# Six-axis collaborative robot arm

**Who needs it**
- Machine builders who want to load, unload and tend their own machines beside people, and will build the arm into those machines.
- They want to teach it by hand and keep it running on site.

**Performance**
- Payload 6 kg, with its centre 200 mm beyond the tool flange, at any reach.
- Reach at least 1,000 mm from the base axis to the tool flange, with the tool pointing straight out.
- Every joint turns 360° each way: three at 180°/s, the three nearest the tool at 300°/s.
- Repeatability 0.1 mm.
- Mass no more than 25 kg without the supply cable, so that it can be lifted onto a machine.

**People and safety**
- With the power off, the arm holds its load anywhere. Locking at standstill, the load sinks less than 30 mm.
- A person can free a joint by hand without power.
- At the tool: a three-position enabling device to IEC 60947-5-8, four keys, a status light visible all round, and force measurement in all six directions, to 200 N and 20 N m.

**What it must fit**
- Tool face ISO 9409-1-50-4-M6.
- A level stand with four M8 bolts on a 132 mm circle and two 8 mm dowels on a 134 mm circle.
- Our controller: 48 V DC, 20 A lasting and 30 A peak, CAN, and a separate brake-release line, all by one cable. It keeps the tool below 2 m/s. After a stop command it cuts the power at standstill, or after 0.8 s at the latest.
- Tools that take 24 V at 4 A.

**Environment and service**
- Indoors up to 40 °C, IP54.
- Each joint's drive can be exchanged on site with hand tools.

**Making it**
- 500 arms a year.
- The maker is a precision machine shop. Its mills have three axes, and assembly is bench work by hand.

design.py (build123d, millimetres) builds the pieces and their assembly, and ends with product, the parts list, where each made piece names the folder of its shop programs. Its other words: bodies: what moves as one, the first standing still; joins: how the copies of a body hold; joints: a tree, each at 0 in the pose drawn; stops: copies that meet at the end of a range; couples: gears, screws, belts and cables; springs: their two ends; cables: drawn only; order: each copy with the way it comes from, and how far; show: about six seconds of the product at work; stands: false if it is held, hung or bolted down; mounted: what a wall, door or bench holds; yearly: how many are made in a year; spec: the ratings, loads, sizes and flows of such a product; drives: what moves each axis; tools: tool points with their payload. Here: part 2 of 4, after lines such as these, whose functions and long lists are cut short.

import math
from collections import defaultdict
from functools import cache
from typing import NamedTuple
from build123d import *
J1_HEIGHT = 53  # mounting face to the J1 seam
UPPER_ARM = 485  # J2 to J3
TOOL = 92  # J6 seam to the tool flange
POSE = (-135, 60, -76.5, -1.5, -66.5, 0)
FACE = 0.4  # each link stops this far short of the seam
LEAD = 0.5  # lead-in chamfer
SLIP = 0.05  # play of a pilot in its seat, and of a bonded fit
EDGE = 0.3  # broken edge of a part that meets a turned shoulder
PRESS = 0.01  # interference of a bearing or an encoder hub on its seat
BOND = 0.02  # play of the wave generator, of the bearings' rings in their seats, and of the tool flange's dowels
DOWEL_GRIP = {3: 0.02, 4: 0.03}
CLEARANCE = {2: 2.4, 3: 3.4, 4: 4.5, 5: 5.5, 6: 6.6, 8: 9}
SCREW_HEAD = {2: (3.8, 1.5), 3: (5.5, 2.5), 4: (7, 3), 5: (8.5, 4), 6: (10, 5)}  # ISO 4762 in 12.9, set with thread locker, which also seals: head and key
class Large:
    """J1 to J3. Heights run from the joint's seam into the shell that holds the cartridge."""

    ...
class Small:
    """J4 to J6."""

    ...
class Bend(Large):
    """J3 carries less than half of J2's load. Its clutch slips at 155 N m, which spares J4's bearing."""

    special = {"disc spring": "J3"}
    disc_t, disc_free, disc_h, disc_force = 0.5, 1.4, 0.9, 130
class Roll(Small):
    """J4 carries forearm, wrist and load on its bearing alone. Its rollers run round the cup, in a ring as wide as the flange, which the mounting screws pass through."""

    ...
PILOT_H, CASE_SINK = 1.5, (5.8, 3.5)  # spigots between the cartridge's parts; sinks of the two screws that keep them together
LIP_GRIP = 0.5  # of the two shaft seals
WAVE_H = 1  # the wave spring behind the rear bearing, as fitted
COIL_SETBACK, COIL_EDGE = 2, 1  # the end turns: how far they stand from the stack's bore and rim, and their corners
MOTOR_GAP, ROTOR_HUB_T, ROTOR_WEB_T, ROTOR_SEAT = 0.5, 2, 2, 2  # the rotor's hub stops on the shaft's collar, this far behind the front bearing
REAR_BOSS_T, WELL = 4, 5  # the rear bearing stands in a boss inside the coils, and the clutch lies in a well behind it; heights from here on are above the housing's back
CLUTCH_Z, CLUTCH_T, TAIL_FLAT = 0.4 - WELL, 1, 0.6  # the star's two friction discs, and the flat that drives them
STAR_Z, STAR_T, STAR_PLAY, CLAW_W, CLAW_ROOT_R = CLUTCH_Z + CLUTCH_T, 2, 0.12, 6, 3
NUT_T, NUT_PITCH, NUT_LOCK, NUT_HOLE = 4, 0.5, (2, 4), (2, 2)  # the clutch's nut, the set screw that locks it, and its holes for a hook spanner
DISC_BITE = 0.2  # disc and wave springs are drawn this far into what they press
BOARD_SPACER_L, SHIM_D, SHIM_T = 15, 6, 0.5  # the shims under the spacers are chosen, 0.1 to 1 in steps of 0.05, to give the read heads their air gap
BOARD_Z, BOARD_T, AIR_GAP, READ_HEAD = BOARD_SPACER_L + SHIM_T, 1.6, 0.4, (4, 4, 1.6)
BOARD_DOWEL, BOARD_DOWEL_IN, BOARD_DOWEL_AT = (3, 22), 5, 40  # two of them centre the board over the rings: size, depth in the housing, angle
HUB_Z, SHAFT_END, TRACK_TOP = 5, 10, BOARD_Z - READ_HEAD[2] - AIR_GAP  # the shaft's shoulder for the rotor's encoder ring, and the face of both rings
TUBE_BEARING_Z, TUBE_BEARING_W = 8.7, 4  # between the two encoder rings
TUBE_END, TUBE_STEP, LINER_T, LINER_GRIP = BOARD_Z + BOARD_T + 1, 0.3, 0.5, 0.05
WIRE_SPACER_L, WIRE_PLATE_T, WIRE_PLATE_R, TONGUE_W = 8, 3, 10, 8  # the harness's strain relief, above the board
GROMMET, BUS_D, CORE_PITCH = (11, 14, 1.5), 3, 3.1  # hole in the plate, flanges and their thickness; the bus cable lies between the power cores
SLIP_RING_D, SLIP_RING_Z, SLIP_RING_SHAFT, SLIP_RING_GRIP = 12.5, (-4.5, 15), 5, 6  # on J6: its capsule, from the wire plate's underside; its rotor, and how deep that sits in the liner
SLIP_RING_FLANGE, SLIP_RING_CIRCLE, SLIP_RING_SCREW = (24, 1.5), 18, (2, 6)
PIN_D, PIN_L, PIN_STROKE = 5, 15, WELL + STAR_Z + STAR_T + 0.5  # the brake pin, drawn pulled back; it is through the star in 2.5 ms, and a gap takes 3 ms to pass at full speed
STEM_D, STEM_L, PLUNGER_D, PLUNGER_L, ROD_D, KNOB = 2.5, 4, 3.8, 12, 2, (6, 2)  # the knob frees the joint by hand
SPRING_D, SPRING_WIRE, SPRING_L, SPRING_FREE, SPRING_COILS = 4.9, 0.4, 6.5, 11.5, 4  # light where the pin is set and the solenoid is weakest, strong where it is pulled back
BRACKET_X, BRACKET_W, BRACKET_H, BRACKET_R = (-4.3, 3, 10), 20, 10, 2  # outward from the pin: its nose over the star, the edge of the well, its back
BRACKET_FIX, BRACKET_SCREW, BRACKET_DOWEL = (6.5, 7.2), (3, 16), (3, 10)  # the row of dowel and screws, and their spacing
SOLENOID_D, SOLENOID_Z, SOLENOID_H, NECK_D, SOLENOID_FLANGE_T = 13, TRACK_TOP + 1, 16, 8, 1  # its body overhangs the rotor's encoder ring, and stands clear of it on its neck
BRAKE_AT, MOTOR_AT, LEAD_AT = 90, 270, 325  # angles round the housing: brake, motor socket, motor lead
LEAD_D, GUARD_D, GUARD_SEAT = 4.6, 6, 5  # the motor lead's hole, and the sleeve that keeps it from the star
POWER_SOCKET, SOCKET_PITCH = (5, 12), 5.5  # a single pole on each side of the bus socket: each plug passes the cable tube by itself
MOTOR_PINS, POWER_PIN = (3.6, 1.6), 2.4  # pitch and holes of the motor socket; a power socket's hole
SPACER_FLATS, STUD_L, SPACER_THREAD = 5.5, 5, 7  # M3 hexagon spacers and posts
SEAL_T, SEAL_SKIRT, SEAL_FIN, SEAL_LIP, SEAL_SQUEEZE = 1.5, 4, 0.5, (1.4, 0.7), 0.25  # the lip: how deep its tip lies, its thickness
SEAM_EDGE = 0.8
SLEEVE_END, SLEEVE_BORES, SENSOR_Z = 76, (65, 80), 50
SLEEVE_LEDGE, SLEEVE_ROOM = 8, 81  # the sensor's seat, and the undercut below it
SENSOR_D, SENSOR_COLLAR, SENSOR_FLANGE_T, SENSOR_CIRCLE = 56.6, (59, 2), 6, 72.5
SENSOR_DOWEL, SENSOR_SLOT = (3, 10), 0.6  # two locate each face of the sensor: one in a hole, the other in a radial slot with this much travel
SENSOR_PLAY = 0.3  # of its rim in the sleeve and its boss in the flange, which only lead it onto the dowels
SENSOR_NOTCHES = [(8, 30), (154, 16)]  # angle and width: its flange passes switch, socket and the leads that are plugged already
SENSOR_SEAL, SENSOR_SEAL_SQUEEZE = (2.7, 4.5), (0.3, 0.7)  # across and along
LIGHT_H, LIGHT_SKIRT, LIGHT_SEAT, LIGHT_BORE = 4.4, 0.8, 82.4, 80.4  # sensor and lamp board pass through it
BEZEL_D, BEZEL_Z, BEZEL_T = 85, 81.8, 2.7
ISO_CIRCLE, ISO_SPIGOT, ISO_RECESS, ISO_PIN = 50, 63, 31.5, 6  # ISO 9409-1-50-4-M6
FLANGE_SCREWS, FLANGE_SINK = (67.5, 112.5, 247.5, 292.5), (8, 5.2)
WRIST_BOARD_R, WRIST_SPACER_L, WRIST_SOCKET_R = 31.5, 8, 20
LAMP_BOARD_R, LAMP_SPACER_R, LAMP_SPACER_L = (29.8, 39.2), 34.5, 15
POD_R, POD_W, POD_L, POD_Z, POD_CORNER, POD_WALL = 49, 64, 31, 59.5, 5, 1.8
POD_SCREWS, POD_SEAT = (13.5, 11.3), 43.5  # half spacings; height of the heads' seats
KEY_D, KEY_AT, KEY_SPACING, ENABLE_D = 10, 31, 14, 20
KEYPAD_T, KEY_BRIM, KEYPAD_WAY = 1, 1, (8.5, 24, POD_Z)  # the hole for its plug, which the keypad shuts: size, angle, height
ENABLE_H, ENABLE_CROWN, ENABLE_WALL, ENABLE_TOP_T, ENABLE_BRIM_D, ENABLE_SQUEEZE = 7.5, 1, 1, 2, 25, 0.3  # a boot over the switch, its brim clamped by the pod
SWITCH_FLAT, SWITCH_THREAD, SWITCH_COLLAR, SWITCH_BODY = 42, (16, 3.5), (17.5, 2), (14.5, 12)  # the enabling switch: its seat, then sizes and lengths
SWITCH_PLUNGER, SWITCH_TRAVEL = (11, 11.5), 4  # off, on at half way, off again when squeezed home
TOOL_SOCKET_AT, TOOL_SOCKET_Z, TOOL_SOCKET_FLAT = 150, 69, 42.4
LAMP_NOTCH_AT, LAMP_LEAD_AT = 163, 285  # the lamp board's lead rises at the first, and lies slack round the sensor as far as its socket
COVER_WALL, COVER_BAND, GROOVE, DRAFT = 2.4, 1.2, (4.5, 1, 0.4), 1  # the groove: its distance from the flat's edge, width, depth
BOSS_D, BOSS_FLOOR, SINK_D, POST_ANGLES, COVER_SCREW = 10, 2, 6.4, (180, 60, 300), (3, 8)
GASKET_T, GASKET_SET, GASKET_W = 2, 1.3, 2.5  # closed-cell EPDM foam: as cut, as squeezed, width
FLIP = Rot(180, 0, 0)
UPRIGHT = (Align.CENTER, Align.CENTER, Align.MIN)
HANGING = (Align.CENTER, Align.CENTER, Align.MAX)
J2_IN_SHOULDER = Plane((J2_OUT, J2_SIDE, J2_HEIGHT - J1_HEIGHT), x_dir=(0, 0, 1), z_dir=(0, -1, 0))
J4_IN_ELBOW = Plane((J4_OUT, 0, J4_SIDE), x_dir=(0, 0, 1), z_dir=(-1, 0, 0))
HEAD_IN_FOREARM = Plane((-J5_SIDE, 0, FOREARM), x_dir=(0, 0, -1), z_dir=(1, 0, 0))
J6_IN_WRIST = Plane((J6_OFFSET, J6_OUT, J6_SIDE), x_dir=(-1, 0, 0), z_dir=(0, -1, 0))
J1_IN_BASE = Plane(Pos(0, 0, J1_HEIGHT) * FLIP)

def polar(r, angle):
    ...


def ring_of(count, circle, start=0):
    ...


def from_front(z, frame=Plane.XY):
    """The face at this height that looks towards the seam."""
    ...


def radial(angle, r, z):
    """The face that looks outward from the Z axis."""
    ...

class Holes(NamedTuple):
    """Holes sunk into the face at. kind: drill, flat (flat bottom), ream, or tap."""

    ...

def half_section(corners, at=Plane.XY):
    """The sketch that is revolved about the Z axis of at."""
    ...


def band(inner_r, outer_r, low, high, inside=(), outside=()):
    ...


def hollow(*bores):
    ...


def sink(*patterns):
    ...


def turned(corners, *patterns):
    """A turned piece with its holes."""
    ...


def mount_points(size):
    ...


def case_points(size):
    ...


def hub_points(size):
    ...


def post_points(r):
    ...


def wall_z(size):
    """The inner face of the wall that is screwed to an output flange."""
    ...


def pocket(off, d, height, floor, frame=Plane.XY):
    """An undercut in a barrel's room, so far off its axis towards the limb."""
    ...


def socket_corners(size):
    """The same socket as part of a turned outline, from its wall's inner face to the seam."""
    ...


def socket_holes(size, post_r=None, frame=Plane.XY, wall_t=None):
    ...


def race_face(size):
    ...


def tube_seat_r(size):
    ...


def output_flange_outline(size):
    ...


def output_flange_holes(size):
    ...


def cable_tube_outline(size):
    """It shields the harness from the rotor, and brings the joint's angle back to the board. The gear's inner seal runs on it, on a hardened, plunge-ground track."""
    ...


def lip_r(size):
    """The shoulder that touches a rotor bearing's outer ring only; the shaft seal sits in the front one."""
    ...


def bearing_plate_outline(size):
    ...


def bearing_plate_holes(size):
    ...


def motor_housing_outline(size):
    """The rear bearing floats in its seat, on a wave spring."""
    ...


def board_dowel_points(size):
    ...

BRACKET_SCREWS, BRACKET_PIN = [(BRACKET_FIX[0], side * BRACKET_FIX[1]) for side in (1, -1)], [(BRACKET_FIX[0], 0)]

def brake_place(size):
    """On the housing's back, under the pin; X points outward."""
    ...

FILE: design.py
def motor_housing_holes(size):
    back, flange, flange_t = Plane.XY.offset(size.back_z), from_front(size.plate_z), size.rim_z - size.plate_z
    brake, lead = Plane(brake_place(size)), [polar(size.lead_r, LEAD_AT)]
    return [
        Holes(flange, mount_points(size), CLEARANCE[size.mount[0]], flange_t), Holes(flange, case_points(size), 3, flange_t, "tap"),
        Holes(back, ring_of(3, 2 * size.spacer_r) + post_points(size.post_r) + [tuple(brake.from_local_coords(at))[:2] for at in BRACKET_SCREWS], 3, STUD_L + 1, "tap", True),
        Holes(brake, BRACKET_PIN, BRACKET_DOWEL[0] - DOWEL_GRIP[BRACKET_DOWEL[0]], BRACKET_DOWEL[1] / 2, "ream", True),
        Holes(back, board_dowel_points(size), BOARD_DOWEL[0] - DOWEL_GRIP[BOARD_DOWEL[0]], BOARD_DOWEL_IN, "ream", True),
        Holes(back, lead, LEAD_D, size.back_z - size.floor_z), Holes(back, lead, GUARD_D, GUARD_SEAT, "flat", True),
    ]


def rotor_seat_z(size):
    return size.front_z + size.bearing_w + ROTOR_SEAT


def rotor_shaft_outline(size):
    """The rear journal carries the clutch too; the thread for its nut and the seat of the encoder ring follow."""
    cam, journal, body, thread, tail = (size.cam_d - BOND) / 2, (size.journal_d + PRESS) / 2, size.shaft_d / 2, size.journal_d / 2, (size.tail_d + PRESS) / 2
    cam_end, front, collar = size.gear_z - 2, size.front_z + size.bearing_w, rotor_seat_z(size)
    star, hub, end = (size.back_z + z for z in (STAR_Z + STAR_T, HUB_Z, SHAFT_END))
    return [
        (size.shaft_bore / 2, size.cam_z), (cam, size.cam_z, 0.3), (cam, cam_end), (journal, cam_end + 1), (journal, front), (body, front),
        (body, collar - 1), (body + 1, collar - 1), (body + 1, collar), (body, collar), (body, size.rear_z, 0.3), (journal, size.rear_z),
        (journal, star), (thread, star + 0.4), (thread, hub, 0.3), (tail, hub), (tail, end, 0.3), (size.shaft_bore / 2, end),
    ]


def shaft_thread(size):
    """Where it starts and ends."""
    return size.back_z + HUB_Z, size.back_z + STAR_Z + STAR_T + CLUTCH_T


def nut_z(size):
    return size.back_z + STAR_Z + STAR_T + CLUTCH_T + size.disc_h


def cam_flat(size):
    """The flat that drives the wave generator."""
    return Plane((size.cam_d / 2 - size.cam_flat, 0, size.gear_z - 2))


def tail_flat(size):
    """The flat that drives the friction discs."""
    return Plane((size.journal_d / 2 - TAIL_FLAT, 0, size.back_z + CLUTCH_Z))


def rotor_shaft(size):
    with BuildPart() as shaft:
        revolve(half_section(rotor_shaft_outline(size)), Axis.Z)
        for flat, towards_end in ((cam_flat(size), Align.MAX), (tail_flat(size), Align.MIN)):
            with Locations(flat):
                Box(size.cam_d, size.cam_d, size.gear_z, align=(Align.MIN, Align.CENTER, towards_end), mode=Mode.SUBTRACT)
    return shaft.part


def thrust_collar_outline(size):
    """It backs the clutch, on the rear bearing's inner ring."""
    bore, neck, rim, low, top = (size.journal_d + STAR_PLAY) / 2, size.rings[0] / 2, lip_r(size) - 0.5, size.rear_z + size.bearing_w, size.back_z + CLUTCH_Z
    return [(bore, low, EDGE), (neck, low), (neck, low + WAVE_H + 0.4), (rim, low + WAVE_H + 0.4), (rim, top), (bore, top)]


def clutch_nut_outline(size):
    return band(size.journal_d / 2, size.nut_d / 2, 0, NUT_T, inside=[0.1], outside=[EDGE])


def spanner_holes(size):
    return [Holes(radial(angle, size.nut_d / 2, NUT_T / 2), [(0, 0)], *NUT_HOLE, "flat", True) for angle in (0, 90, 270)]


def nut_lock(size):
    return Holes(radial(180, size.nut_d / 2, NUT_T / 2), [(0, 0)], NUT_LOCK[0], NUT_LOCK[1] + 0.2, "tap")


def clutch_nut(size):
    """It is set on the test bench to the joint's slip torque, and locked. Spanner and key reach it from the side, under the encoder ring, to take up wear."""
    return turned(clutch_nut_outline(size), nut_lock(size), *spanner_holes(size))


def brake_star_sketch(size, stock=0.0):
    with BuildSketch() as star:
        with PolarLocations(size.star_tip / 2, size.claws, BRAKE_AT + 180 / size.claws):
            Rectangle(size.star_tip + 1, CLAW_W)
        Circle(size.star_tip, mode=Mode.INTERSECT)
        Circle(size.disc_d / 2)
        fillet(star.vertices().filter_by(lambda corner: abs(math.hypot(corner.X, corner.Y) - size.disc_d / 2) < 0.01 and abs(corner.Y) > 0.01), CLAW_ROOT_R)
        Circle((size.journal_d + STAR_PLAY) / 2 - stock, mode=Mode.SUBTRACT)
    return star.sketch


def brake_star(size):
    """Hardened, and ground in its bore and on both faces."""
    with BuildPart() as star:
        extrude(brake_star_sketch(size), amount=STAR_T)
    return star.part


BRAKE_PIN_OUTLINE = [
    (0, 0), ((PIN_D - SLIP) / 2, 0, EDGE), ((PIN_D - SLIP) / 2, PIN_L),
    ((STEM_D - SLIP) / 2, PIN_L), ((STEM_D - SLIP) / 2, PIN_L + STEM_L, EDGE), (0, PIN_L + STEM_L),
]


def make_brake_pin():
    return turned(BRAKE_PIN_OUTLINE)


def make_brake_spring():
    return turned(band(SPRING_D / 2 - SPRING_WIRE, SPRING_D / 2, 0, SPRING_L))


BRACKET_HOLES = [Holes(from_front(0), points, d, BRACKET_H, kind) for points, d, kind in (([(0, 0)], PIN_D, "ream"), (BRACKET_PIN, BRACKET_DOWEL[0] + SLIP, "ream"), (BRACKET_SCREWS, CLEARANCE[3], "drill"))]


def bracket_sketch(z=0):
    nose, _, back = BRACKET_X
    with BuildSketch(Plane.XY.offset(z)) as plan:
        with Locations(((nose + back) / 2, 0)):
            RectangleRounded(back - nose, BRACKET_W, BRACKET_R)
    return plan.sketch


def make_brake_bracket():
    """Dowelled to the housing, it guides the pin just above the star over its whole stroke, and carries and cools the solenoid."""
    with BuildPart() as bracket:
        extrude(bracket_sketch(), amount=BRACKET_H)
        sink(*BRACKET_HOLES)
    return bracket.part


@cache
def driver_board_sketch(size):
    with BuildSketch() as board:
        Circle(size.board_r)
        with Locations((-size.board_low, 0)):
            Rectangle(20, 100, align=(Align.MAX, Align.CENTER), mode=Mode.SUBTRACT)
        with PolarLocations(size.post_r + 10, 3, POST_ANGLES[1]):
            SlotCenterToCenter(20, BOSS_D + 1.5, mode=Mode.SUBTRACT)
        with PolarLocations(size.lead_r + 10, 1, LEAD_AT):
            SlotCenterToCenter(20, LEAD_D, mode=Mode.SUBTRACT)
        Circle(size.tube_d / 2 + TUBE_STEP, mode=Mode.SUBTRACT)
        with Locations(polar(size.pin_r, BRAKE_AT)):
            Circle(SOLENOID_D / 2 + 0.5, mode=Mode.SUBTRACT)
        with Locations(*ring_of(3, 2 * size.spacer_r)):
            Circle(CLEARANCE[3] / 2, mode=Mode.SUBTRACT)
        with Locations(*board_dowel_points(size)):
            Circle((BOARD_DOWEL[0] + SLIP) / 2, mode=Mode.SUBTRACT)
    return board.sketch


def board_piece(sketch, parts):
    """The bare board, with the holes of its heavy pins."""
    with BuildPart() as board:
        extrude(sketch, amount=BOARD_T)
        sink(*(Holes(Plane(place), [(0, 0)], POWER_PIN, BOARD_T) for place in parts.get("Power socket", ())))
        sink(*(Holes(Plane(place), [(k * MOTOR_PINS[0], 0) for k in (-1, 0, 1)], MOTOR_PINS[1], BOARD_T) for place in parts.get("Motor socket", ())))
    return board.part


def wire_plate_sketch(size, rim=WIRE_PLATE_R, hole=GROMMET[0]):
    """Its hole passes the plugs, and then squeezes the grommet on the cores, so that no twist or pull reaches them."""
    with BuildSketch() as plate:
        Circle(rim)
        with Locations((size.spacer_r / 2, 0)):
            SlotCenterToCenter(size.spacer_r, TONGUE_W)
        fillet(plate.vertices().sort_by(Axis.X).filter_by(lambda corner: 0 < corner.X < rim and abs(corner.Y) > 1), 3)
        Circle(hole / 2, mode=Mode.SUBTRACT)
        with Locations((size.spacer_r, 0)):
            Circle(CLEARANCE[3] / 2, mode=Mode.SUBTRACT)
    return plate.sketch


def wire_plate(size):
    with BuildPart() as plate:
        extrude(wire_plate_sketch(size), amount=WIRE_PLATE_T)
    return plate.part


SLIP_RING_POINTS = ring_of(3, SLIP_RING_CIRCLE, 60)
SLIP_RING_THREADS = Holes(Plane.XY.offset(WIRE_PLATE_T), SLIP_RING_POINTS, SLIP_RING_SCREW[0], WIRE_PLATE_T, "tap")


def slip_ring_plate_sketch():
    return wire_plate_sketch(Small, SLIP_RING_FLANGE[0] / 2 + 0.5, SLIP_RING_D + 0.5)


def make_slip_ring_plate():
    """J6's wire plate: it keeps the slip ring's capsule from turning."""
    with BuildPart() as plate:
        extrude(slip_ring_plate_sketch(), amount=WIRE_PLATE_T)
        sink(SLIP_RING_THREADS)
    return plate.part


def make_large_output_flange(): return turned(output_flange_outline(Large), *output_flange_holes(Large))
def make_small_output_flange(): return turned(output_flange_outline(Small), *output_flange_holes(Small))
def make_large_cable_tube(): return turned(cable_tube_outline(Large))
def make_small_cable_tube(): return turned(cable_tube_outline(Small))
def make_large_bearing_plate(): return turned(bearing_plate_outline(Large), *bearing_plate_holes(Large))
def make_small_bearing_plate(): return turned(bearing_plate_outline(Small), *bearing_plate_holes(Small))
def make_large_motor_housing(): return turned(motor_housing_outline(Large), *motor_housing_holes(Large))
def make_small_motor_housing(): return turned(motor_housing_outline(Small), *motor_housing_holes(Small))
def make_large_rotor_shaft(): return rotor_shaft(Large)
def make_small_rotor_shaft(): return rotor_shaft(Small)
def make_large_thrust_collar(): return turned(thrust_collar_outline(Large))
def make_small_thrust_collar(): return turned(thrust_collar_outline(Small))
def make_large_clutch_nut(): return clutch_nut(Large)
def make_small_clutch_nut(): return clutch_nut(Small)
def make_large_brake_star(): return brake_star(Large)
def make_small_brake_star(): return brake_star(Small)
def make_large_driver_board(): return board_piece(driver_board_sketch(Large), driver_parts(Large))
def make_small_driver_board(): return board_piece(driver_board_sketch(Small), driver_parts(Small))
def make_large_wire_plate(): return wire_plate(Large)
def make_small_wire_plate(): return wire_plate(Small)


# ================================================================ the actuators' bought pieces
def make_circular_spline(size):
    """The rigid ring with the unit's case and mounting flange; its teeth are not drawn."""
    teeth, room, rim, recess = size.cup_d / 2 + 0.1, size.cup_d / 2 + 3, (size.case_d - SLIP) / 2, size.gear_z - PILOT_H
    face, depth = from_front(size.lug_z), size.gear_z - size.lug_z
    outline = [(room, size.race_z), (size.outer_d / 2, size.race_z), (size.outer_d / 2, size.lug_z), (rim, size.lug_z, LEAD), (rim, size.gear_z, LEAD), (size.pilot_d / 2, size.gear_z, EDGE), (size.pilot_d / 2, recess), (teeth, recess), (teeth, size.cam_z), (room, size.cam_z)]
    return turned(outline, Holes(face, mount_points(size), CLEARANCE[size.mount[0]], depth), Holes(face, case_points(size), CLEARANCE[3], depth), Holes(face, case_points(size), *CASE_SINK))


def race_vee(size, way):
    """The square groove in which the crossed rollers run."""
    r, middle = size.inner_d / 2 + way * 0.05, (race_face(size) + size.race_z) / 2 + 2
    return [(r, middle - 3), (r + 3, middle), (r, middle + 3)]


def make_roller_outer_ring(size):
    bore, low = size.inner_d / 2 + 0.05, race_face(size) + 1
    return turned([(bore, size.race_z), *race_vee(size, 1)[::-1], (bore, low + 2.5), (bore + 3, low + 2.5), (bore + 3, low), (size.outer_d / 2, low, LEAD), (size.outer_d / 2, size.race_z)])


def make_lip_seal(size):
    return turned(band(size.inner_d / 2, size.inner_d / 2 + 3.05, race_face(size) + 1, race_face(size) + 3.5))


def hub_threads(size):
    return Holes(from_front(race_face(size)), hub_points(size), size.hub[0], size.hub[1] - size.flange_t + 2, "tap")


def make_roller_inner_ring(size):
    """Drawn with its rollers."""
    face, bore, land = race_face(size), size.shaft_bore / 2, size.link[3] / 2 - size.link[0]
    return turned([(size.boss_d / 2, face, EDGE), (land, face), (land, face + 1), (size.inner_d / 2, face + 1), *race_vee(size, 0), (size.inner_d / 2, size.race_z), (bore, size.race_z), (bore, face + 5), (size.boss_d / 2, face + 5)], hub_threads(size))


def roll_holes(top, depth):
    return Holes(Plane.XY.offset(top), mount_points(Roll) + case_points(Roll), CLEARANCE[3], depth)


def roll_vee(play):
    r = Roll.roller_d / 2 + play
    return [(r, Roll.roller_z - 3), (r + 3, Roll.roller_z), (r, Roll.roller_z + 3)]

def make_roll_circular_spline():
    teeth, rim, recess = Roll.cup_d / 2 + 0.1, (Roll.case_d - SLIP) / 2, Roll.gear_z - PILOT_H
    outline = [(teeth, Roll.lug_z), (rim, Roll.lug_z), (rim, Roll.gear_z, LEAD), (Roll.pilot_d / 2, Roll.gear_z, EDGE), (Roll.pilot_d / 2, recess), (teeth, recess)]
    return turned(outline, roll_holes(Roll.gear_z, Roll.gear_z - Roll.lug_z))


def make_roll_outer_ring():
    bore, rim, low, seal = Roll.roller_d / 2 + 0.05, (Roll.case_d - SLIP) / 2, Roll.race_z, Roll.race_z + Roll.seal_w
    outline = [(bore, Roll.lug_z), *roll_vee(0.05)[::-1], (bore, seal), (bore + 3, seal), (bore + 3, low), (rim, low, LEAD), (rim, Roll.lug_z)]
    return turned(outline, roll_holes(Roll.lug_z, Roll.lug_z - low))


def make_roll_lip_seal():
    return turned(band(Roll.roller_d / 2, Roll.roller_d / 2 + 3.05, Roll.race_z, Roll.race_z + Roll.seal_w))


def make_roll_inner_ring():
    """Drawn with its rollers."""
    face, bore, land, race, room, top = race_face(Roll), Roll.shaft_bore / 2, Roll.link[3] / 2 - Roll.link[0], Roll.roller_d / 2, Roll.cup_d / 2 + 2, Roll.lug_z - 0.4
    return turned([
        (Roll.boss_d / 2, face, EDGE), (land, face), (land, face + 5), (race, Roll.race_z - 2), *roll_vee(0), (race, top), (room, top), (room, Roll.race_z),
        (bore, Roll.race_z), (bore, face + 5), (Roll.boss_d / 2, face + 5),
    ], hub_threads(Roll))


def make_flexspline(size):
    bore, boss, cup, z = size.shaft_bore / 2, size.cup_d / 3, size.cup_d / 2, size.race_z
    return turned([(bore, z), (boss, z), (boss, z + 1.5), (cup, z + 1.5, 0.8), (cup, size.gear_z - 2), (cup - 0.8, size.gear_z - 2), (cup - 0.8, z + 2.3), (boss, z + 2.3), (boss, z + 4), (bore, z + 4)])


def make_wave_generator(size):
    """The oval cam with its thin ball bearing, drawn round; its nose holds the inner seal."""
    bore, rim, seat, nose, top = size.cam_d / 2, size.cup_d / 2 - 0.85, size.inner_seal[0] / 2, size.cam_z - size.inner_seal[1], size.gear_z - 2
    with BuildPart() as cam:
        revolve(half_section([(seat, nose), (seat + 2, nose), (seat + 2, size.cam_z), (rim, size.cam_z), (rim, top), (bore, top, LEAD), (bore, size.cam_z), (seat, size.cam_z)]), Axis.Z)
        with Locations(cam_flat(size)), Locations((SLIP, 0)):
            Box(size.cam_flat + LEAD, size.cam_d / 2, top - size.cam_z, align=(Align.MIN, Align.CENTER, Align.MAX))
    return cam.part


def radial_seal(shaft_d, seat_d, width, top):
    """Its lip is drawn as moulded, smaller than the shaft."""
    lip, case, rim, low = shaft_d / 2 - LIP_GRIP, seat_d / 2 - 1.2, seat_d / 2, top - width
    return turned([(case, low), (rim, low), (rim, top, EDGE), (lip + 1.2, top), (lip, top - 1.2), (lip, top - 1.8), (lip + 1.2, top - 1.8), (lip + 1.6, top - 1), (case, top - 1)])


def make_inner_seal(size):
    """Keeps the gear's grease from the gap between rotor shaft and cable tube."""
    return radial_seal(size.tube_d, *size.inner_seal, size.cam_z)


def make_shaft_seal(size):
    """Keeps the gear's grease from the motor."""
    return radial_seal(size.journal_d, *size.shaft_seal, size.front_z - EDGE)


def make_stator(size):
    """The laminated stack with the end turns of its coils."""
    bore, rim, (low, high), (front, back) = size.stator_bore / 2, size.stator_d / 2, size.stack, size.coils
    inner, outer = bore + COIL_SETBACK, rim - COIL_SETBACK
    return turned([
        (bore, low), (inner, low), (inner, front, COIL_EDGE), (outer, front, COIL_EDGE), (outer, low), (rim, low),
        (rim, high, EDGE), (outer, high), (outer, back, COIL_EDGE), (inner, back, COIL_EDGE), (inner, high), (bore, high),
    ])


def make_rotor(size):
    """The magnet ring, as long as the stack, on a steel hub with a thin web."""
    bore, hub, rim, seat, (low, high) = (size.shaft_d + SLIP) / 2, size.shaft_d / 2 + ROTOR_HUB_T, size.stator_bore / 2 - MOTOR_GAP, rotor_seat_z(size), size.stack
    yoke, web = rim - size.rotor_rim_t, (low + high - ROTOR_WEB_T) / 2
    return turned([
        (bore, seat, EDGE), (hub, seat), (hub, web), (yoke, web), (yoke, low, LEAD), (rim, low),
        (rim, high), (yoke, high), (yoke, web + ROTOR_WEB_T), (hub, web + ROTOR_WEB_T), (hub, high), (bore, high, EDGE),
    ])


def ball_row(size, play):
    """Where the balls run in the inner ring's groove; they are drawn with the outer ring."""
    r, middle, depth = size.rings[0] / 2 + play, size.bearing_w / 2, size.bearing_w / 10
    return [(r, middle - depth), (r - depth, middle), (r, middle + depth)]


def make_bearing_inner_ring(size):
    *low, top, bore = band(size.journal_d / 2, size.rings[0] / 2, 0, size.bearing_w, inside=[EDGE])
    return turned([*low, *ball_row(size, 0), top, bore])


def make_bearing_outer_ring(size):
    bore, (first, deepest, last) = size.rings[1] / 2, ball_row(size, SLIP)
    return turned([*band(bore, size.seat_d / 2, 0, size.bearing_w, outside=[EDGE]), (bore, last[1]), last, deepest, first, (bore, first[1])])


def make_wave_spring(size):
    """Drawn flat. It preloads both rotor bearings, and takes up tolerances and heat."""
    low = size.rear_z + size.bearing_w
    return turned(band(lip_r(size) - 1, size.seat_d / 2 - 0.2, low - DISC_BITE, low + WAVE_H))


def make_clutch_disc(size):
    with BuildPart() as disc:
        with BuildSketch():
            Circle(size.disc_d / 2)
            Circle((size.journal_d + STAR_PLAY) / 2, mode=Mode.SUBTRACT)
            with Locations((tail_flat(size).origin.X + SLIP, 0)):
                Rectangle(1, size.journal_d / 2, align=(Align.MIN, Align.CENTER))
        extrude(amount=CLUTCH_T)
    return disc.part


def make_disc_spring(size):
    """It clamps the star between the friction discs, just below the crest of its curve: the star holds the arm, but slips before the gear is hurt."""
    bore, rim, top, low = size.journal_d / 2 + 0.2, size.disc_d / 2, nut_z(size), nut_z(size) - size.disc_h - DISC_BITE
    return turned([(bore, top - size.disc_t), (rim, low), (rim, low + size.disc_t), (bore, top)])


def make_shim():
    return turned(band(1.55, SHIM_D / 2, 0, SHIM_T))


def tube_bearing_radii(size):
    """Bore, outside, and the gap between the rings."""
    _, bore, outside = size.tube_bearing
    return bore / 2, outside / 2, (bore + outside) / 4


def make_tube_bearing_inner_ring(size):
    bore, _, middle = tube_bearing_radii(size)
    return turned(band(bore, middle - 0.1, 0, TUBE_BEARING_W, inside=[0.2]))


def make_tube_bearing_outer_ring(size):
    _, rim, middle = tube_bearing_radii(size)
    return turned(band(middle + 0.1, rim, 0, TUBE_BEARING_W, outside=[0.2]))


def make_rotor_track(size):
    """The motor encoder's magnet ring, on a steel hub that seats the cable tube's bearing. It is pressed by that hub to the shaft's shoulder, and drawn off by its rim to reline the clutch."""
    low, ledge, end, top = (size.back_z + z for z in (HUB_Z, TUBE_BEARING_Z, SHAFT_END, TRACK_TOP))
    bore, seat = size.tail_d / 2, tube_bearing_radii(size)[1] + BOND / 2
    return turned([(bore, low, 0.2), (size.track_r, low), (size.track_r, top), (seat, top, EDGE), (seat, ledge), (seat - 1, ledge), (seat - 1, ledge - 0.5), (bore + 1.5, ledge - 0.5), (bore + 1.5, end), (bore, end)])


def make_output_track(size):
    """That bearing is pressed on its hub, up to the collar, which brings both rings level. It slides into the rotor's ring in a low-strength retaining compound, and so centres the cable tube without play."""
    low, collar, top = (size.back_z + z for z in (SHAFT_END + 0.4, TUBE_BEARING_Z + TUBE_BEARING_W, TRACK_TOP))
    bore, hub = tube_seat_r(size) - PRESS / 2, tube_bearing_radii(size)[0] + PRESS / 2
    return turned([(bore, low, EDGE), (hub, low, EDGE), (hub, collar), (hub + 1, collar), (hub + 1, top), (bore, top)])


def make_cable_liner(size):
    """Keeps the twisting harness off the metal; its collar lies on the tube's end."""
    bore, skin, collar, end = size.tube_bore / 2 - LINER_T, size.tube_bore / 2 + LINER_GRIP, size.tube_d / 2, size.back_z + TUBE_END
    return turned([(bore, size.out_z - 1), (skin, size.out_z - 1), (skin, end), (collar, end), (collar, end + 1), (bore, end + 1)])


def make_grommet(size):
    """Slit, to go round cores that have their plugs on; drawn as squeezed."""
    neck, rim, low, high = GROMMET[0] / 2, GROMMET[1] / 2, -GROMMET[2], WIRE_PLATE_T + GROMMET[2]
    outline, top = [(0, low), (rim, low, LEAD), (rim, 0), (neck, 0), (neck, WIRE_PLATE_T), (rim, WIRE_PLATE_T), (rim, high, LEAD), (0, high)], Plane.XY.offset(high)
    return turned(outline, Holes(top, [(0, 0)], BUS_D, high - low), Holes(top, ring_of(2, 2 * CORE_PITCH, 90), size.core_d, high - low))


def make_slip_ring():
    """The capsule. Its flange lies on the plate, and its leads leave at the side."""
    r, bore, (low, top), rim, flange = SLIP_RING_D / 2, SLIP_RING_SHAFT / 2 + SLIP, SLIP_RING_Z, SLIP_RING_FLANGE[0] / 2, WIRE_PLATE_T + SLIP_RING_FLANGE[1]
    outline = [(bore, low), (r, low, LEAD), (r, WIRE_PLATE_T), (rim, WIRE_PLATE_T), (rim, flange), (r, flange), (r, top, LEAD), (0, top), (0, top - 2), (bore, top - 2)]
    return turned(outline, Holes(Plane.XY.offset(flange), SLIP_RING_POINTS, CLEARANCE[SLIP_RING_SCREW[0]], SLIP_RING_FLANGE[1]))


SLIP_RING_TIP = TUBE_END + 1 - SLIP_RING_GRIP  # the rotor's end, above the housing's back


def make_slip_ring_rotor():
    """Its hub is a push fit in the cable liner, so the output turns it, and its leads with it."""
    hub, shaft, low = Small.tube_bore / 2 - LINER_T + LINER_GRIP, SLIP_RING_SHAFT / 2, SLIP_RING_TIP - BOARD_Z - BOARD_T - WIRE_SPACER_L
    return turned([(0, low), (hub, low, LEAD), (hub, SLIP_RING_Z[0] - SLIP), (shaft, SLIP_RING_Z[0] - SLIP), (shaft, SLIP_RING_Z[1] - 2 - SLIP), (0, SLIP_RING_Z[1] - 2 - SLIP)])


def make_lead_guard():
    """Shut in between its seat and the board, which clears it on the thinnest shims too."""
    return turned(band(LEAD_D / 2, (GUARD_D - SLIP) / 2, -GUARD_SEAT, BOARD_SPACER_L))


PIN_Z = PIN_STROKE - WELL
PIN_TOP = PIN_Z + PIN_L


def make_solenoid():
    """Its flange lies on the bracket, and its body seats the spring."""
    bore, recess, seat, end, top = PLUNGER_D / 2 + SLIP, PIN_D / 2 + 0.3, PIN_TOP + SPRING_L, PIN_TOP + PLUNGER_L, SOLENOID_Z + SOLENOID_H
    with BuildPart() as solenoid:
        extrude(bracket_sketch(BRACKET_H), amount=SOLENOID_FLANGE_T)
        flange = Plane.XY.offset(BRACKET_H + SOLENOID_FLANGE_T)
        sink(Holes(flange, BRACKET_SCREWS, CLEARANCE[3], SOLENOID_FLANGE_T), Holes(flange, [(0, 0)], 2 * recess, SOLENOID_FLANGE_T))
        revolve(half_section([
            (recess, BRACKET_H), (NECK_D / 2, BRACKET_H), (NECK_D / 2, SOLENOID_Z), (SOLENOID_D / 2, SOLENOID_Z), (SOLENOID_D / 2, top, LEAD),
            (ROD_D / 2 + SLIP, top), (ROD_D / 2 + SLIP, end), (bore, end), (bore, seat), (recess, seat),
        ]), Axis.Z)
    return solenoid.part


def make_solenoid_plunger():
    """Its rod runs out at the back, to a knob under the joint's cover."""
    knob, (knob_d, knob_t) = SOLENOID_Z + SOLENOID_H + PIN_STROKE + 1 - PIN_TOP, KNOB
    return turned([
        (STEM_D / 2, 0, 0.3), (PLUNGER_D / 2, 0), (PLUNGER_D / 2, PLUNGER_L, 0.3), (ROD_D / 2, PLUNGER_L), (ROD_D / 2, knob), (knob_d / 2, knob),
        (knob_d / 2, knob + knob_t, LEAD), (0, knob + knob_t), (0, STEM_L + 1), (STEM_D / 2, STEM_L + 1),
    ])


def make_gap_seal(size):
    """Sits in the socket's recess. Its fin runs free in the gap, and its lip, pointing outward, rubs in the shell opposite."""
    seat, rim, track, (tip, lip_t) = size.recess_d / 2, size.barrel_r - SEAM_EDGE, size.case_d / 2 + SEAL_SQUEEZE, SEAL_LIP
    return turned([
        (seat - SEAL_T, -SEAL_SKIRT), (seat, -SEAL_SKIRT), (track, -tip - lip_t), (track, -tip), (seat, lip_t + 0.3 - SEAL_SKIRT),
        (seat, FACE - SEAL_FIN), (rim, FACE - SEAL_FIN), (rim, FACE), (seat, FACE), (seat, FACE + SEAL_SKIRT), (seat - SEAL_T, FACE + SEAL_SKIRT),
    ])


def make_block(sizes):
    """A socket with its plug, or a read head."""
    with BuildPart() as block:
        Box(*sizes, align=UPRIGHT)
        chamfer(block.edges().filter_by(Axis.Z).sort_by(Axis.X)[0], 1)  # the key
    return block.part


def make_power_socket():
    """With its plug."""
    d, height = POWER_SOCKET
    return turned([(0, 0), (d / 2, 0), (d / 2, height, LEAD), (0, height)])


# ================================================================ tool head
SLEEVE_OUTLINE = [
    *socket_corners(Small), (Small.barrel_r, FACE, SEAM_EDGE), (Small.barrel_r, SLEEVE_END), (LIGHT_SEAT / 2, SLEEVE_END, EDGE), (LIGHT_SEAT / 2, SLEEVE_END - LIGHT_SKIRT),
    (SLEEVE_BORES[1] / 2, SLEEVE_END - LIGHT_SKIRT, EDGE), (SLEEVE_BORES[1] / 2, SENSOR_Z), (SLEEVE_BORES[0] / 2, SENSOR_Z), (SLEEVE_BORES[0] / 2, wall_z(Small)),
]
POD_POINTS = [(POD_Z + along * POD_SCREWS[1], across * POD_SCREWS[0]) for along in (-1, 1) for across in (-1, 1)]
TOOL_SOCKET = radial(TOOL_SOCKET_AT, TOOL_SOCKET_FLAT, TOOL_SOCKET_Z)
SWITCH = radial(0, SWITCH_FLAT, POD_Z)
SENSOR_POINTS = ring_of(4, SENSOR_CIRCLE, 45)
SLEEVE_PINS, FLANGE_PINS = ring_of(2, SENSOR_CIRCLE, 90), ring_of(2, ISO_CIRCLE, 90)
SLEEVE_UNDERCUT = pocket(0, SLEEVE_ROOM, SENSOR_Z - SLEEVE_LEDGE - wall_z(Small), wall_z(Small))


def dowel_seats(face, points):
    """Blind holes that grip half of a sensor dowel's length."""
    d, length = SENSOR_DOWEL
    return Holes(face, points, d - DOWEL_GRIP[d], length / 2, "ream", True)


SLEEVE_DOWELS, FLANGE_DOWELS = dowel_seats(Plane.XY.offset(SENSOR_Z), SLEEVE_PINS), dowel_seats(from_front(BEZEL_Z), FLANGE_PINS)
SLEEVE_HOLES = [
    *socket_holes(Small, Small.spacer_r),
    Holes(Plane.XY.offset(SENSOR_Z), SENSOR_POINTS, 4, SLEEVE_LEDGE, "tap"),
    Holes(radial(0, Small.barrel_r, 0), POD_POINTS[:2], 2, 7, "tap", True),
    Holes(radial(0, Small.barrel_r, 0), POD_POINTS[2:], 2, 6.5, "tap"),
    Holes(radial(KEYPAD_WAY[1], Small.barrel_r, KEYPAD_WAY[2]), [(0, 0)], KEYPAD_WAY[0], 3.5),
    Holes(TOOL_SOCKET.offset(1), [(0, 0)], 11.5, 1, "flat", True), Holes(TOOL_SOCKET, [(0, 0)], 8, 3.5, "tap"),
    Holes(SWITCH.offset(1), [(0, 0)], SWITCH_COLLAR[0] + 0.5, 1, "flat", True), Holes(SWITCH, [(0, 0)], *SWITCH_THREAD, "tap"),
]


def make_tool_sleeve():
    with BuildPart() as sleeve:
        revolve(half_section(SLEEVE_OUTLINE), Axis.Z)
        hollow(SLEEVE_UNDERCUT)
        sink(*SLEEVE_HOLES, SLEEVE_DOWELS)
    return sleeve.part


LIGHT_OUTLINE = [
    (LIGHT_BORE / 2, SLEEVE_END - LIGHT_SKIRT + 0.1), (LIGHT_SEAT / 2 - 0.1, SLEEVE_END - LIGHT_SKIRT + 0.1), (LIGHT_SEAT / 2 - 0.1, SLEEVE_END),
    (Small.barrel_r, SLEEVE_END), (Small.barrel_r - 0.2, SLEEVE_END + LIGHT_H), (LIGHT_BORE / 2 + 0.2, SLEEVE_END + LIGHT_H),
]


def make_light_ring():
    return turned(LIGHT_OUTLINE)


def make_bezel_gasket():
    return turned(band(BEZEL_D / 2 - GASKET_W, BEZEL_D / 2 - 0.1, 0, GASKET_T))


FLANGE_OUTLINE = [(ISO_RECESS / 2, BEZEL_Z, LEAD), (BEZEL_D / 2, BEZEL_Z), (BEZEL_D / 2, BEZEL_Z + BEZEL_T, 1.5), (ISO_SPIGOT / 2, BEZEL_Z + BEZEL_T), (ISO_SPIGOT / 2, TOOL, LEAD), (ISO_RECESS / 2, TOOL, LEAD)]
FLANGE_POINTS = [polar(ISO_CIRCLE / 2, angle) for angle in FLANGE_SCREWS]
FLANGE_HOLES = [
    Holes(Plane.XY.offset(TOOL), ring_of(4, ISO_CIRCLE, 45), 6, TOOL - BEZEL_Z, "tap"), Holes(Plane.XY.offset(TOOL), ring_of(2, ISO_CIRCLE), ISO_PIN, TOOL - BEZEL_Z, "ream"),
    Holes(Plane.XY.offset(TOOL), FLANGE_POINTS, CLEARANCE[4], TOOL - BEZEL_Z), Holes(Plane.XY.offset(TOOL), FLANGE_POINTS, *FLANGE_SINK, "flat", True),
]


def make_tool_flange():
    return turned(FLANGE_OUTLINE, *FLANGE_HOLES, FLANGE_DOWELS)


SENSOR_TOP = SENSOR_Z + SENSOR_FLANGE_T
LAMP_POINTS = post_points(LAMP_SPACER_R)
SENSOR_THREADS = [Holes(Plane.XY.offset(BEZEL_Z), FLANGE_POINTS, 4, 9, "tap"), Holes(Plane.XY.offset(SENSOR_TOP), LAMP_POINTS, 3, SENSOR_FLANGE_T, "tap")]
SENSOR_SEAL_Z = BEZEL_Z + SENSOR_SEAL_SQUEEZE[1] - SENSOR_SEAL[1]


def make_force_sensor():
    rim, boss = (SLEEVE_BORES[1] - SENSOR_PLAY) / 2, (ISO_RECESS - SENSOR_PLAY) / 2
    collar = band(SENSOR_D / 2, SENSOR_COLLAR[0] / 2, SENSOR_SEAL_Z - SENSOR_COLLAR[1], SENSOR_SEAL_Z)
    outline = [(0, SENSOR_Z), (rim, SENSOR_Z, LEAD), (rim, SENSOR_TOP), (SENSOR_D / 2, SENSOR_TOP), *collar, (SENSOR_D / 2, BEZEL_Z), (boss, BEZEL_Z), (boss, BEZEL_Z + 2, LEAD), (0, BEZEL_Z + 2)]
    with BuildPart() as sensor:
        revolve(half_section(outline), Axis.Z)
        sink(*SENSOR_THREADS, Holes(Plane.XY.offset(SENSOR_TOP), SENSOR_POINTS, CLEARANCE[4], SENSOR_FLANGE_T))
        for z, (hole, slot) in ((SENSOR_TOP, SLEEVE_PINS), (BEZEL_Z, FLANGE_PINS)):
            sink(Holes(Plane.XY.offset(z), [hole], SENSOR_DOWEL[0] + BOND, SENSOR_FLANGE_T))
            with BuildSketch(Plane.XY.offset(z)):
                with Locations(slot):
                    SlotCenterToCenter(SENSOR_SLOT, SENSOR_DOWEL[0] + BOND, rotation=90)
            extrude(amount=-SENSOR_FLANGE_T, mode=Mode.SUBTRACT)
        with BuildSketch(Plane.XY.offset(SENSOR_Z)):
            for angle, width in SENSOR_NOTCHES:
                with PolarLocations(rim, 1, angle):
                    Rectangle(rim, width)
            Circle(SENSOR_D / 2, mode=Mode.SUBTRACT)
        extrude(amount=SENSOR_FLANGE_T, mode=Mode.SUBTRACT)
    return sensor.part


def make_sensor_seal():
    """Stands on the sensor's collar and presses on the flange, whose holes go through."""
    r = SENSOR_D / 2 - SENSOR_SEAL_SQUEEZE[0]
    return turned(band(r, r + SENSOR_SEAL[0], SENSOR_SEAL_Z, SENSOR_SEAL_Z + SENSOR_SEAL[1]))


def ring_board_sketch(inner_r, outer_r, screws):
    with BuildSketch() as board:
        Circle(outer_r)
        Circle(inner_r, mode=Mode.SUBTRACT)
        with Locations(*screws):
            Circle(CLEARANCE[3] / 2, mode=Mode.SUBTRACT)
    return board.sketch


def wrist_board_sketch(): return ring_board_sketch(Small.tube_d / 2 + 1, WRIST_BOARD_R, post_points(Small.spacer_r))
def lamp_board_sketch(): return ring_board_sketch(*LAMP_BOARD_R, LAMP_POINTS)
def make_wrist_board(): return board_piece(wrist_board_sketch(), WRIST_PARTS)
def make_lamp_board(): return board_piece(lamp_board_sketch(), LAMP_PARTS)


def pod_prism(inset, corner):
    """The pod's outline, drafted away from the sleeve."""
    with BuildPart() as prism:
        with BuildSketch(radial(0, 25, POD_Z)):
            RectangleRounded(POD_L - 2 * inset + 0.6, POD_W - 2 * inset + 0.6, corner)
        extrude(amount=POD_R - 24, taper=DRAFT)
    return prism.part


@cache
def pod_solids():
    """As for the covers: outer body, room, bosses, and what is sunk from outside."""
    with BuildPart() as outer:
        add(pod_prism(0, POD_CORNER))
        Cylinder(POD_R, TOOL, align=UPRIGHT, rotation=(0, 0, 180), mode=Mode.INTERSECT)
        fillet(outer.faces().sort_by(Axis.X)[-1].edges(), 1)
        Cylinder(Small.barrel_r, TOOL, align=UPRIGHT, rotation=(0, 0, 180), mode=Mode.SUBTRACT)
    with BuildPart() as room:
        add(pod_prism(POD_WALL, POD_CORNER - POD_WALL))
        Cylinder(POD_R - POD_WALL, TOOL, align=UPRIGHT, rotation=(0, 0, 180), mode=Mode.INTERSECT)
    with BuildPart() as bosses:
        with Locations(radial(0, 38, 0)), Locations(*POD_POINTS):
            Cone(3.2, 3.3, 8, align=UPRIGHT)
        Cylinder(Small.barrel_r, TOOL, align=UPRIGHT, rotation=(0, 0, 180), mode=Mode.SUBTRACT)
    with BuildPart() as sunk:
        with Locations(radial(0, POD_SEAT, 0)), Locations(*POD_POINTS):
            Cone(CLEARANCE[2] / 2, CLEARANCE[2] / 2 + 0.06, 6, align=HANGING)
            Cone(2.1, 2.2, 6, align=UPRIGHT)
        with Locations(radial(0, POD_R + 1, POD_Z)):
            Cylinder(ENABLE_D / 2 + 0.2, 5, align=HANGING)
        Cylinder(Small.barrel_r, TOOL, align=UPRIGHT, rotation=(0, 0, 180), mode=Mode.SUBTRACT)
    return outer.part, room.part, bosses.part, sunk.part


KEY_PLACES = [(side * KEY_AT, POD_Z + along * KEY_SPACING / 2) for side in (-1, 1) for along in (-1, 1)]
POD_HOLES = [Holes(radial(angle, POD_R, z), [(0, 0)], KEY_D + 0.4, POD_WALL + 0.7) for angle, z in KEY_PLACES]


@cache
def moulded_pod():
    outer, room, bosses, sunk = pod_solids()
    with BuildPart() as pod:
        add(outer)
        add(room, mode=Mode.SUBTRACT)
        add(bosses)
        add(sunk, mode=Mode.SUBTRACT)
    return pod.part


def make_button_pod():
    with BuildPart() as pod:
        add(moulded_pod())
        sink(*POD_HOLES)
    return pod.part


def make_keypad():
    """A foil with four snap domes."""
    with BuildPart() as keypad:
        add(pod_prism(POD_WALL + 0.5, 3))
        Cylinder(Small.barrel_r + KEYPAD_T, TOOL, align=UPRIGHT, rotation=(0, 0, 180), mode=Mode.INTERSECT)
        Cylinder(Small.barrel_r, TOOL, align=UPRIGHT, rotation=(0, 0, 180), mode=Mode.SUBTRACT)
        sink(Holes(radial(0, POD_R, 0), POD_POINTS, 7.4, 12), Holes(radial(0, POD_R, POD_Z), [(0, 0)], SWITCH_COLLAR[0] + 0.5, 12))
    return keypad.part


def button(d, brim, height, crown):
    """A domed key. It stands on the keypad, and its brim lies under the pod's wall."""
    with BuildPart() as key:
        with BuildSketch(Plane.XZ):
            with BuildLine():
                Polyline((0, height), (0, 0), (d / 2 + KEY_BRIM, 0), (d / 2 + KEY_BRIM, brim), (d / 2, brim), (d / 2, height - crown))
                TangentArc((0, height), (d / 2, height - crown), tangent=(1, 0))
            make_face()
        revolve(axis=Axis.Z)
    return key.part


def make_key(): return button(KEY_D, 2.4, 7.2, 1.8)


def round_sleeve(r):
    """A cylinder on the sleeve's axis, as a key on the keypad sees it."""
    return Plane((-POD_L, 0, -Small.barrel_r - KEYPAD_T), x_dir=(0, 0, -1), z_dir=(1, 0, 0)).location * Solid.make_cylinder(r, 2 * POD_L)


def enable_room():
    return Solid.make_cylinder(ENABLE_D / 2 - ENABLE_WALL, ENABLE_H, Plane.XY.offset(-ENABLE_TOP_T))


def make_enable_button():
    """A boot that follows the switch's plunger. Its brim is curved to the keypad, and the pod squeezes it all round."""
    with BuildPart() as boot:
        Cylinder(ENABLE_BRIM_D / 2, ENABLE_H + 2)
        add(round_sleeve(POD_R - POD_WALL + ENABLE_SQUEEZE), mode=Mode.INTERSECT)
        with BuildSketch(Plane.XZ):
            with BuildLine():
                Polyline((0, ENABLE_H), (0, 0), (ENABLE_D / 2, 0), (ENABLE_D / 2, ENABLE_H - ENABLE_CROWN))
                TangentArc((0, ENABLE_H), (ENABLE_D / 2, ENABLE_H - ENABLE_CROWN), tangent=(1, 0))
            make_face()
        revolve(axis=Axis.Z)
        add(round_sleeve(Small.barrel_r + KEYPAD_T), mode=Mode.SUBTRACT)
        add(enable_room(), mode=Mode.SUBTRACT)
    return boot.part


PLUNGER_TOP = Small.barrel_r + KEYPAD_T + ENABLE_H - ENABLE_TOP_T - SWITCH_FLAT


def make_enabling_switch():
    (thread_d, thread_l), (collar_d, collar_h), (body_d, depth) = SWITCH_THREAD, SWITCH_COLLAR, SWITCH_BODY
    bore, floor = SWITCH_PLUNGER[0] / 2 + 0.1, PLUNGER_TOP - SWITCH_PLUNGER[1] - SWITCH_TRAVEL
    return turned([(0, -depth), (body_d / 2, -depth, LEAD), (body_d / 2, -thread_l), (thread_d / 2, -thread_l), (thread_d / 2, 0), (collar_d / 2, 0), (collar_d / 2, collar_h, LEAD), (bore, collar_h), (bore, floor), (0, floor)])


def make_enabling_plunger():
    d, length = SWITCH_PLUNGER
    return turned([(0, PLUNGER_TOP - length), (d / 2, PLUNGER_TOP - length), (d / 2, PLUNGER_TOP, LEAD), (0, PLUNGER_TOP)])


# ================================================================ sockets and standard parts
def make_round_socket(thread, thread_l, collar, body_d, length):
    """A panel socket; its thread points to -Z."""
    return turned([(0, -thread_l), (thread / 2, -thread_l), (thread / 2, 0), (collar[0] / 2, 0), (collar[0] / 2, collar[1]), (body_d / 2, collar[1]), (body_d / 2, length, 0.8), (body_d / 2 - 1.5, length), (body_d / 2 - 1.5, length - 3), (0, length - 3)])


def make_screw(d, length):
    head, key = SCREW_HEAD[d]
    with BuildPart() as screw:
        revolve(half_section([(0, -length), (d / 2, -length, 0.12 * d), (d / 2, 0), (head / 2, 0), (head / 2, d, 0.1 * d), (0, d)]), Axis.Z)
        with BuildSketch(Plane.XY.offset(d)):
            RegularPolygon(key / 2, 6, major_radius=False)
        extrude(amount=-0.55 * d, mode=Mode.SUBTRACT)
    return screw.part


def make_cover_screw():
    return make_screw(*COVER_SCREW)


def make_countersunk_screw():
    with BuildPart() as screw:
        revolve(half_section([(0, -8), (1.5, -8, 0.3), (1.5, -1.86), (3.36, 0), (0, 0)]), Axis.Z)
        with BuildSketch():
            RegularPolygon(1, 6, major_radius=False)
        extrude(amount=-1.3, mode=Mode.SUBTRACT)
    return screw.part


def make_set_screw(d, length):
    with BuildPart() as screw:
        revolve(half_section([(0, -length), (d / 2, -length, d / 4), (d / 2, 0), (0, 0)]), Axis.Z)
        with BuildSketch():
            RegularPolygon(0.225 * d, 6, major_radius=False)
        extrude(amount=-0.6 * d, mode=Mode.SUBTRACT)
    return screw.part


def make_dowel(d, length):
    return turned([(0, 0), (d / 2, 0, d / 10), (d / 2, length, d / 10), (0, length)])


def make_spacer(length):
    """An M3 hexagon spacer, with a stud below and a thread above."""
    with BuildPart() as spacer:
        with BuildSketch():
            RegularPolygon(SPACER_FLATS / 2, 6, major_radius=False)
        extrude(amount=length)
        Cylinder(1.5, STUD_L, align=HANGING)
        sink(Holes(Plane.XY.offset(length), [(0, 0)], 3, SPACER_THREAD))
    return spacer.part


# ================================================================ where everything stands
STAND = 18.7
FOOT = Pos(0, 0, STAND)
BASE = FOOT * J1_IN_BASE.location
SHOULDER = FOOT * Pos(0, 0, J1_HEIGHT) * Rot(0, 0, POSE[0] - 90)
J2 = SHOULDER * J2_IN_SHOULDER.location
ARM = J2 * Rot(0, 0, POSE[1]) * FLIP

ARM_FAR = ARM * Pos(UPPER_ARM, 0, 0) * Rot(0, 0, 180)
ELBOW = ARM * Pos(UPPER_ARM, 0, 0) * Rot(0, 0, POSE[2]) * FLIP
J4 = ELBOW * J4_IN_ELBOW.location
FORE = J4 * Rot(0, 0, POSE[3]) * FLIP
HEAD = FORE * HEAD_IN_FOREARM.location
WRIST = HEAD * Rot(0, 0, POSE[4]) * FLIP
J6 = WRIST * J6_IN_WRIST.location
HAND = J6 * Rot(0, 0, POSE[5]) * FLIP


class Actuator(NamedTuple):
    """The shell holds the cartridge, and the link is screwed to its output. rides: the shell is the one that turns."""

    name: str
    size: type
    shell: str
    frame: Location
    link: str
    socket: Location
    rides: bool


ACTUATORS = [
    Actuator("J1", Large, "shoulder", SHOULDER, "base", BASE, True),
    Actuator("J2", Large, "shoulder", J2, "upper arm", ARM, False),
    Actuator("J3", Bend, "elbow", ELBOW, "upper arm", ARM_FAR, True),
    Actuator("J4", Roll, "elbow", J4, "forearm", FORE, False),
    Actuator("J5", Small, "wrist", WRIST, "forearm", HEAD, True),
    Actuator("J6", Small, "wrist", J6, "tool head", HAND, False),
]
PLACES, BODIES = defaultdict(list), defaultdict(list, base=[])
JOINS, JOINTS, COUPLES, DRIVES, SPRINGS, STOPS = [], [], [], [], [], []


def point(frame, *xyz):
    return [round(v, 3) for v in (frame * Pos(*xyz)).position]


def way(frame, *xyz):
    return [round(v, 6) for v in (frame * Pos(*(xyz or (0, 0, 1)))).position - frame.position]


def put(piece, body, place):
    """Adds a copy, and gives its name."""
    PLACES[piece].append(place)
    BODIES[body].append(f"{piece}-{len(PLACES[piece])}")
    return BODIES[body][-1]


def put_all(piece, body, face, points):
    return [put(piece, body, face * Pos(*at)) for at in points]


def join(how, first, *others):
    JOINS.extend([first, other, how] for other in others)


def step(copies, frame, travel=150):
    """The copies come in against the Z axis of this frame."""
    return {"put": copies if isinstance(copies, list) else [copies], "from": way(frame), "travel": travel}


def group(name, steps):
    return {"group": name, "steps": [{"put": steps[0]["put"]}, *steps[1:]] if "put" in steps[0] else steps}


def screw_in(screw, body, face, points, travel=150):
    return step(put_all(f"Screw M{screw[0]}x{screw[1]}", body, face, points), face, travel)


def dowels(holder, body, face, points, size, depth):
    """Pressed so deep into this face."""
    pins = put_all("Dowel {}x{}".format(*size), body, face * Pos(0, 0, -depth), points)
    join("press", holder, *pins)
    return step(pins, face, 30)


def mount_board(board, body, face, points, length, plate=None):
    """Three spacers, the board's group, three screws; with a wire plate, that plate's spacer takes the first screw's place."""
    top = face * Pos(0, 0, length + BOARD_T)
    steps = [step(put_all(f"Spacer M3x{length}", body, face, points), face), step(board, face), screw_in((3, 6), body, top, points[bool(plate):])]
    if plate:
        seat = top * Pos(0, 0, WIRE_SPACER_L)
        plate = put(plate, body, seat * Rot(0, 0, math.degrees(math.atan2(*points[0][::-1]))))
        steps += [step(put_all(f"Spacer M3x{WIRE_SPACER_L}", body, top, points[:1]), face), step(plate, face), screw_in((3, 8), body, seat * Pos(0, 0, WIRE_PLATE_T), points[:1])]
    return steps


def wire_seat(board_frame):
    """The underside of the wire plate above this board."""
    return board_frame * Pos(0, 0, BOARD_T + WIRE_SPACER_L)


def slip_ring(joint, seat, liner):
    """J6 has no length of harness to take a turn, so its power and bus pass through a slip ring."""
    capsule, rotor = put("Slip ring", joint.shell, seat), put("Slip ring rotor", joint.link, seat)
    join("press", liner, rotor)
    return [step([capsule, rotor], seat, 40), screw_in(SLIP_RING_SCREW, joint.shell, seat * Pos(0, 0, WIRE_PLATE_T + SLIP_RING_FLANGE[1]), SLIP_RING_POINTS, 40)]


def harness_sockets(*places):
    """Along each place's X: the return, the bus, and 48 V."""
    return {"Bus socket": list(places), "Power socket": [place * Pos(side * SOCKET_PITCH, 0) for place in places for side in (1, -1)]}


def driver_parts(size):
    """Where sockets and read heads stand on a driver board, in its own frame. The output's ring is read from opposite sides, and the mean is free of its run-out."""
    (x, y), (bore, rim, _) = size.socket_at, tube_bearing_radii(size)
    return {
        **harness_sockets(Pos(x, y, BOARD_T), Pos(x, -y, BOARD_T)),
        "Motor socket": [Pos(*polar(size.lead_r, MOTOR_AT), BOARD_T)],
        "Brake socket": [Pos(*size.brake_socket_at, BOARD_T)],
        "Encoder read head": [Pos((rim + size.track_r) / 2, 0) * FLIP, *(Pos(side * (bore + 0.5 - READ_HEAD[0] / 2), 0) * FLIP for side in (-1, 1))],
    }


WRIST_LEADS = {"enabling switch": (24, 0), "keypad": (24, 26), "force sensor": (20, 95), "tool power": (24, 131), "tool signals": (24, 157), "lamp board": (16, 185)}  # radius and angle
WRIST_SOCKET_AT = 230
WRIST_PARTS = {
    **harness_sockets(Pos(*polar(WRIST_SOCKET_R, WRIST_SOCKET_AT), BOARD_T) * Rot(0, 0, WRIST_SOCKET_AT + 90)),
    "Lead socket": [Pos(*polar(*at), BOARD_T) * Rot(0, 0, at[1] + 90) for at in WRIST_LEADS.values()],
}
LAMP_PARTS = {"Lead socket": [Pos(*polar(LAMP_SPACER_R - 1, LAMP_LEAD_AT)) * Rot(0, 0, LAMP_LEAD_AT + 90) * FLIP]}


def soldered(board, body, frame, parts):
    steps = [step(board, frame)]
    for piece, places in parts.items():
        copies = [put(piece, body, frame * place) for place in places]
        join("solder", board, *copies)
        steps.append(step(copies, frame * places[0], 40))
    return steps
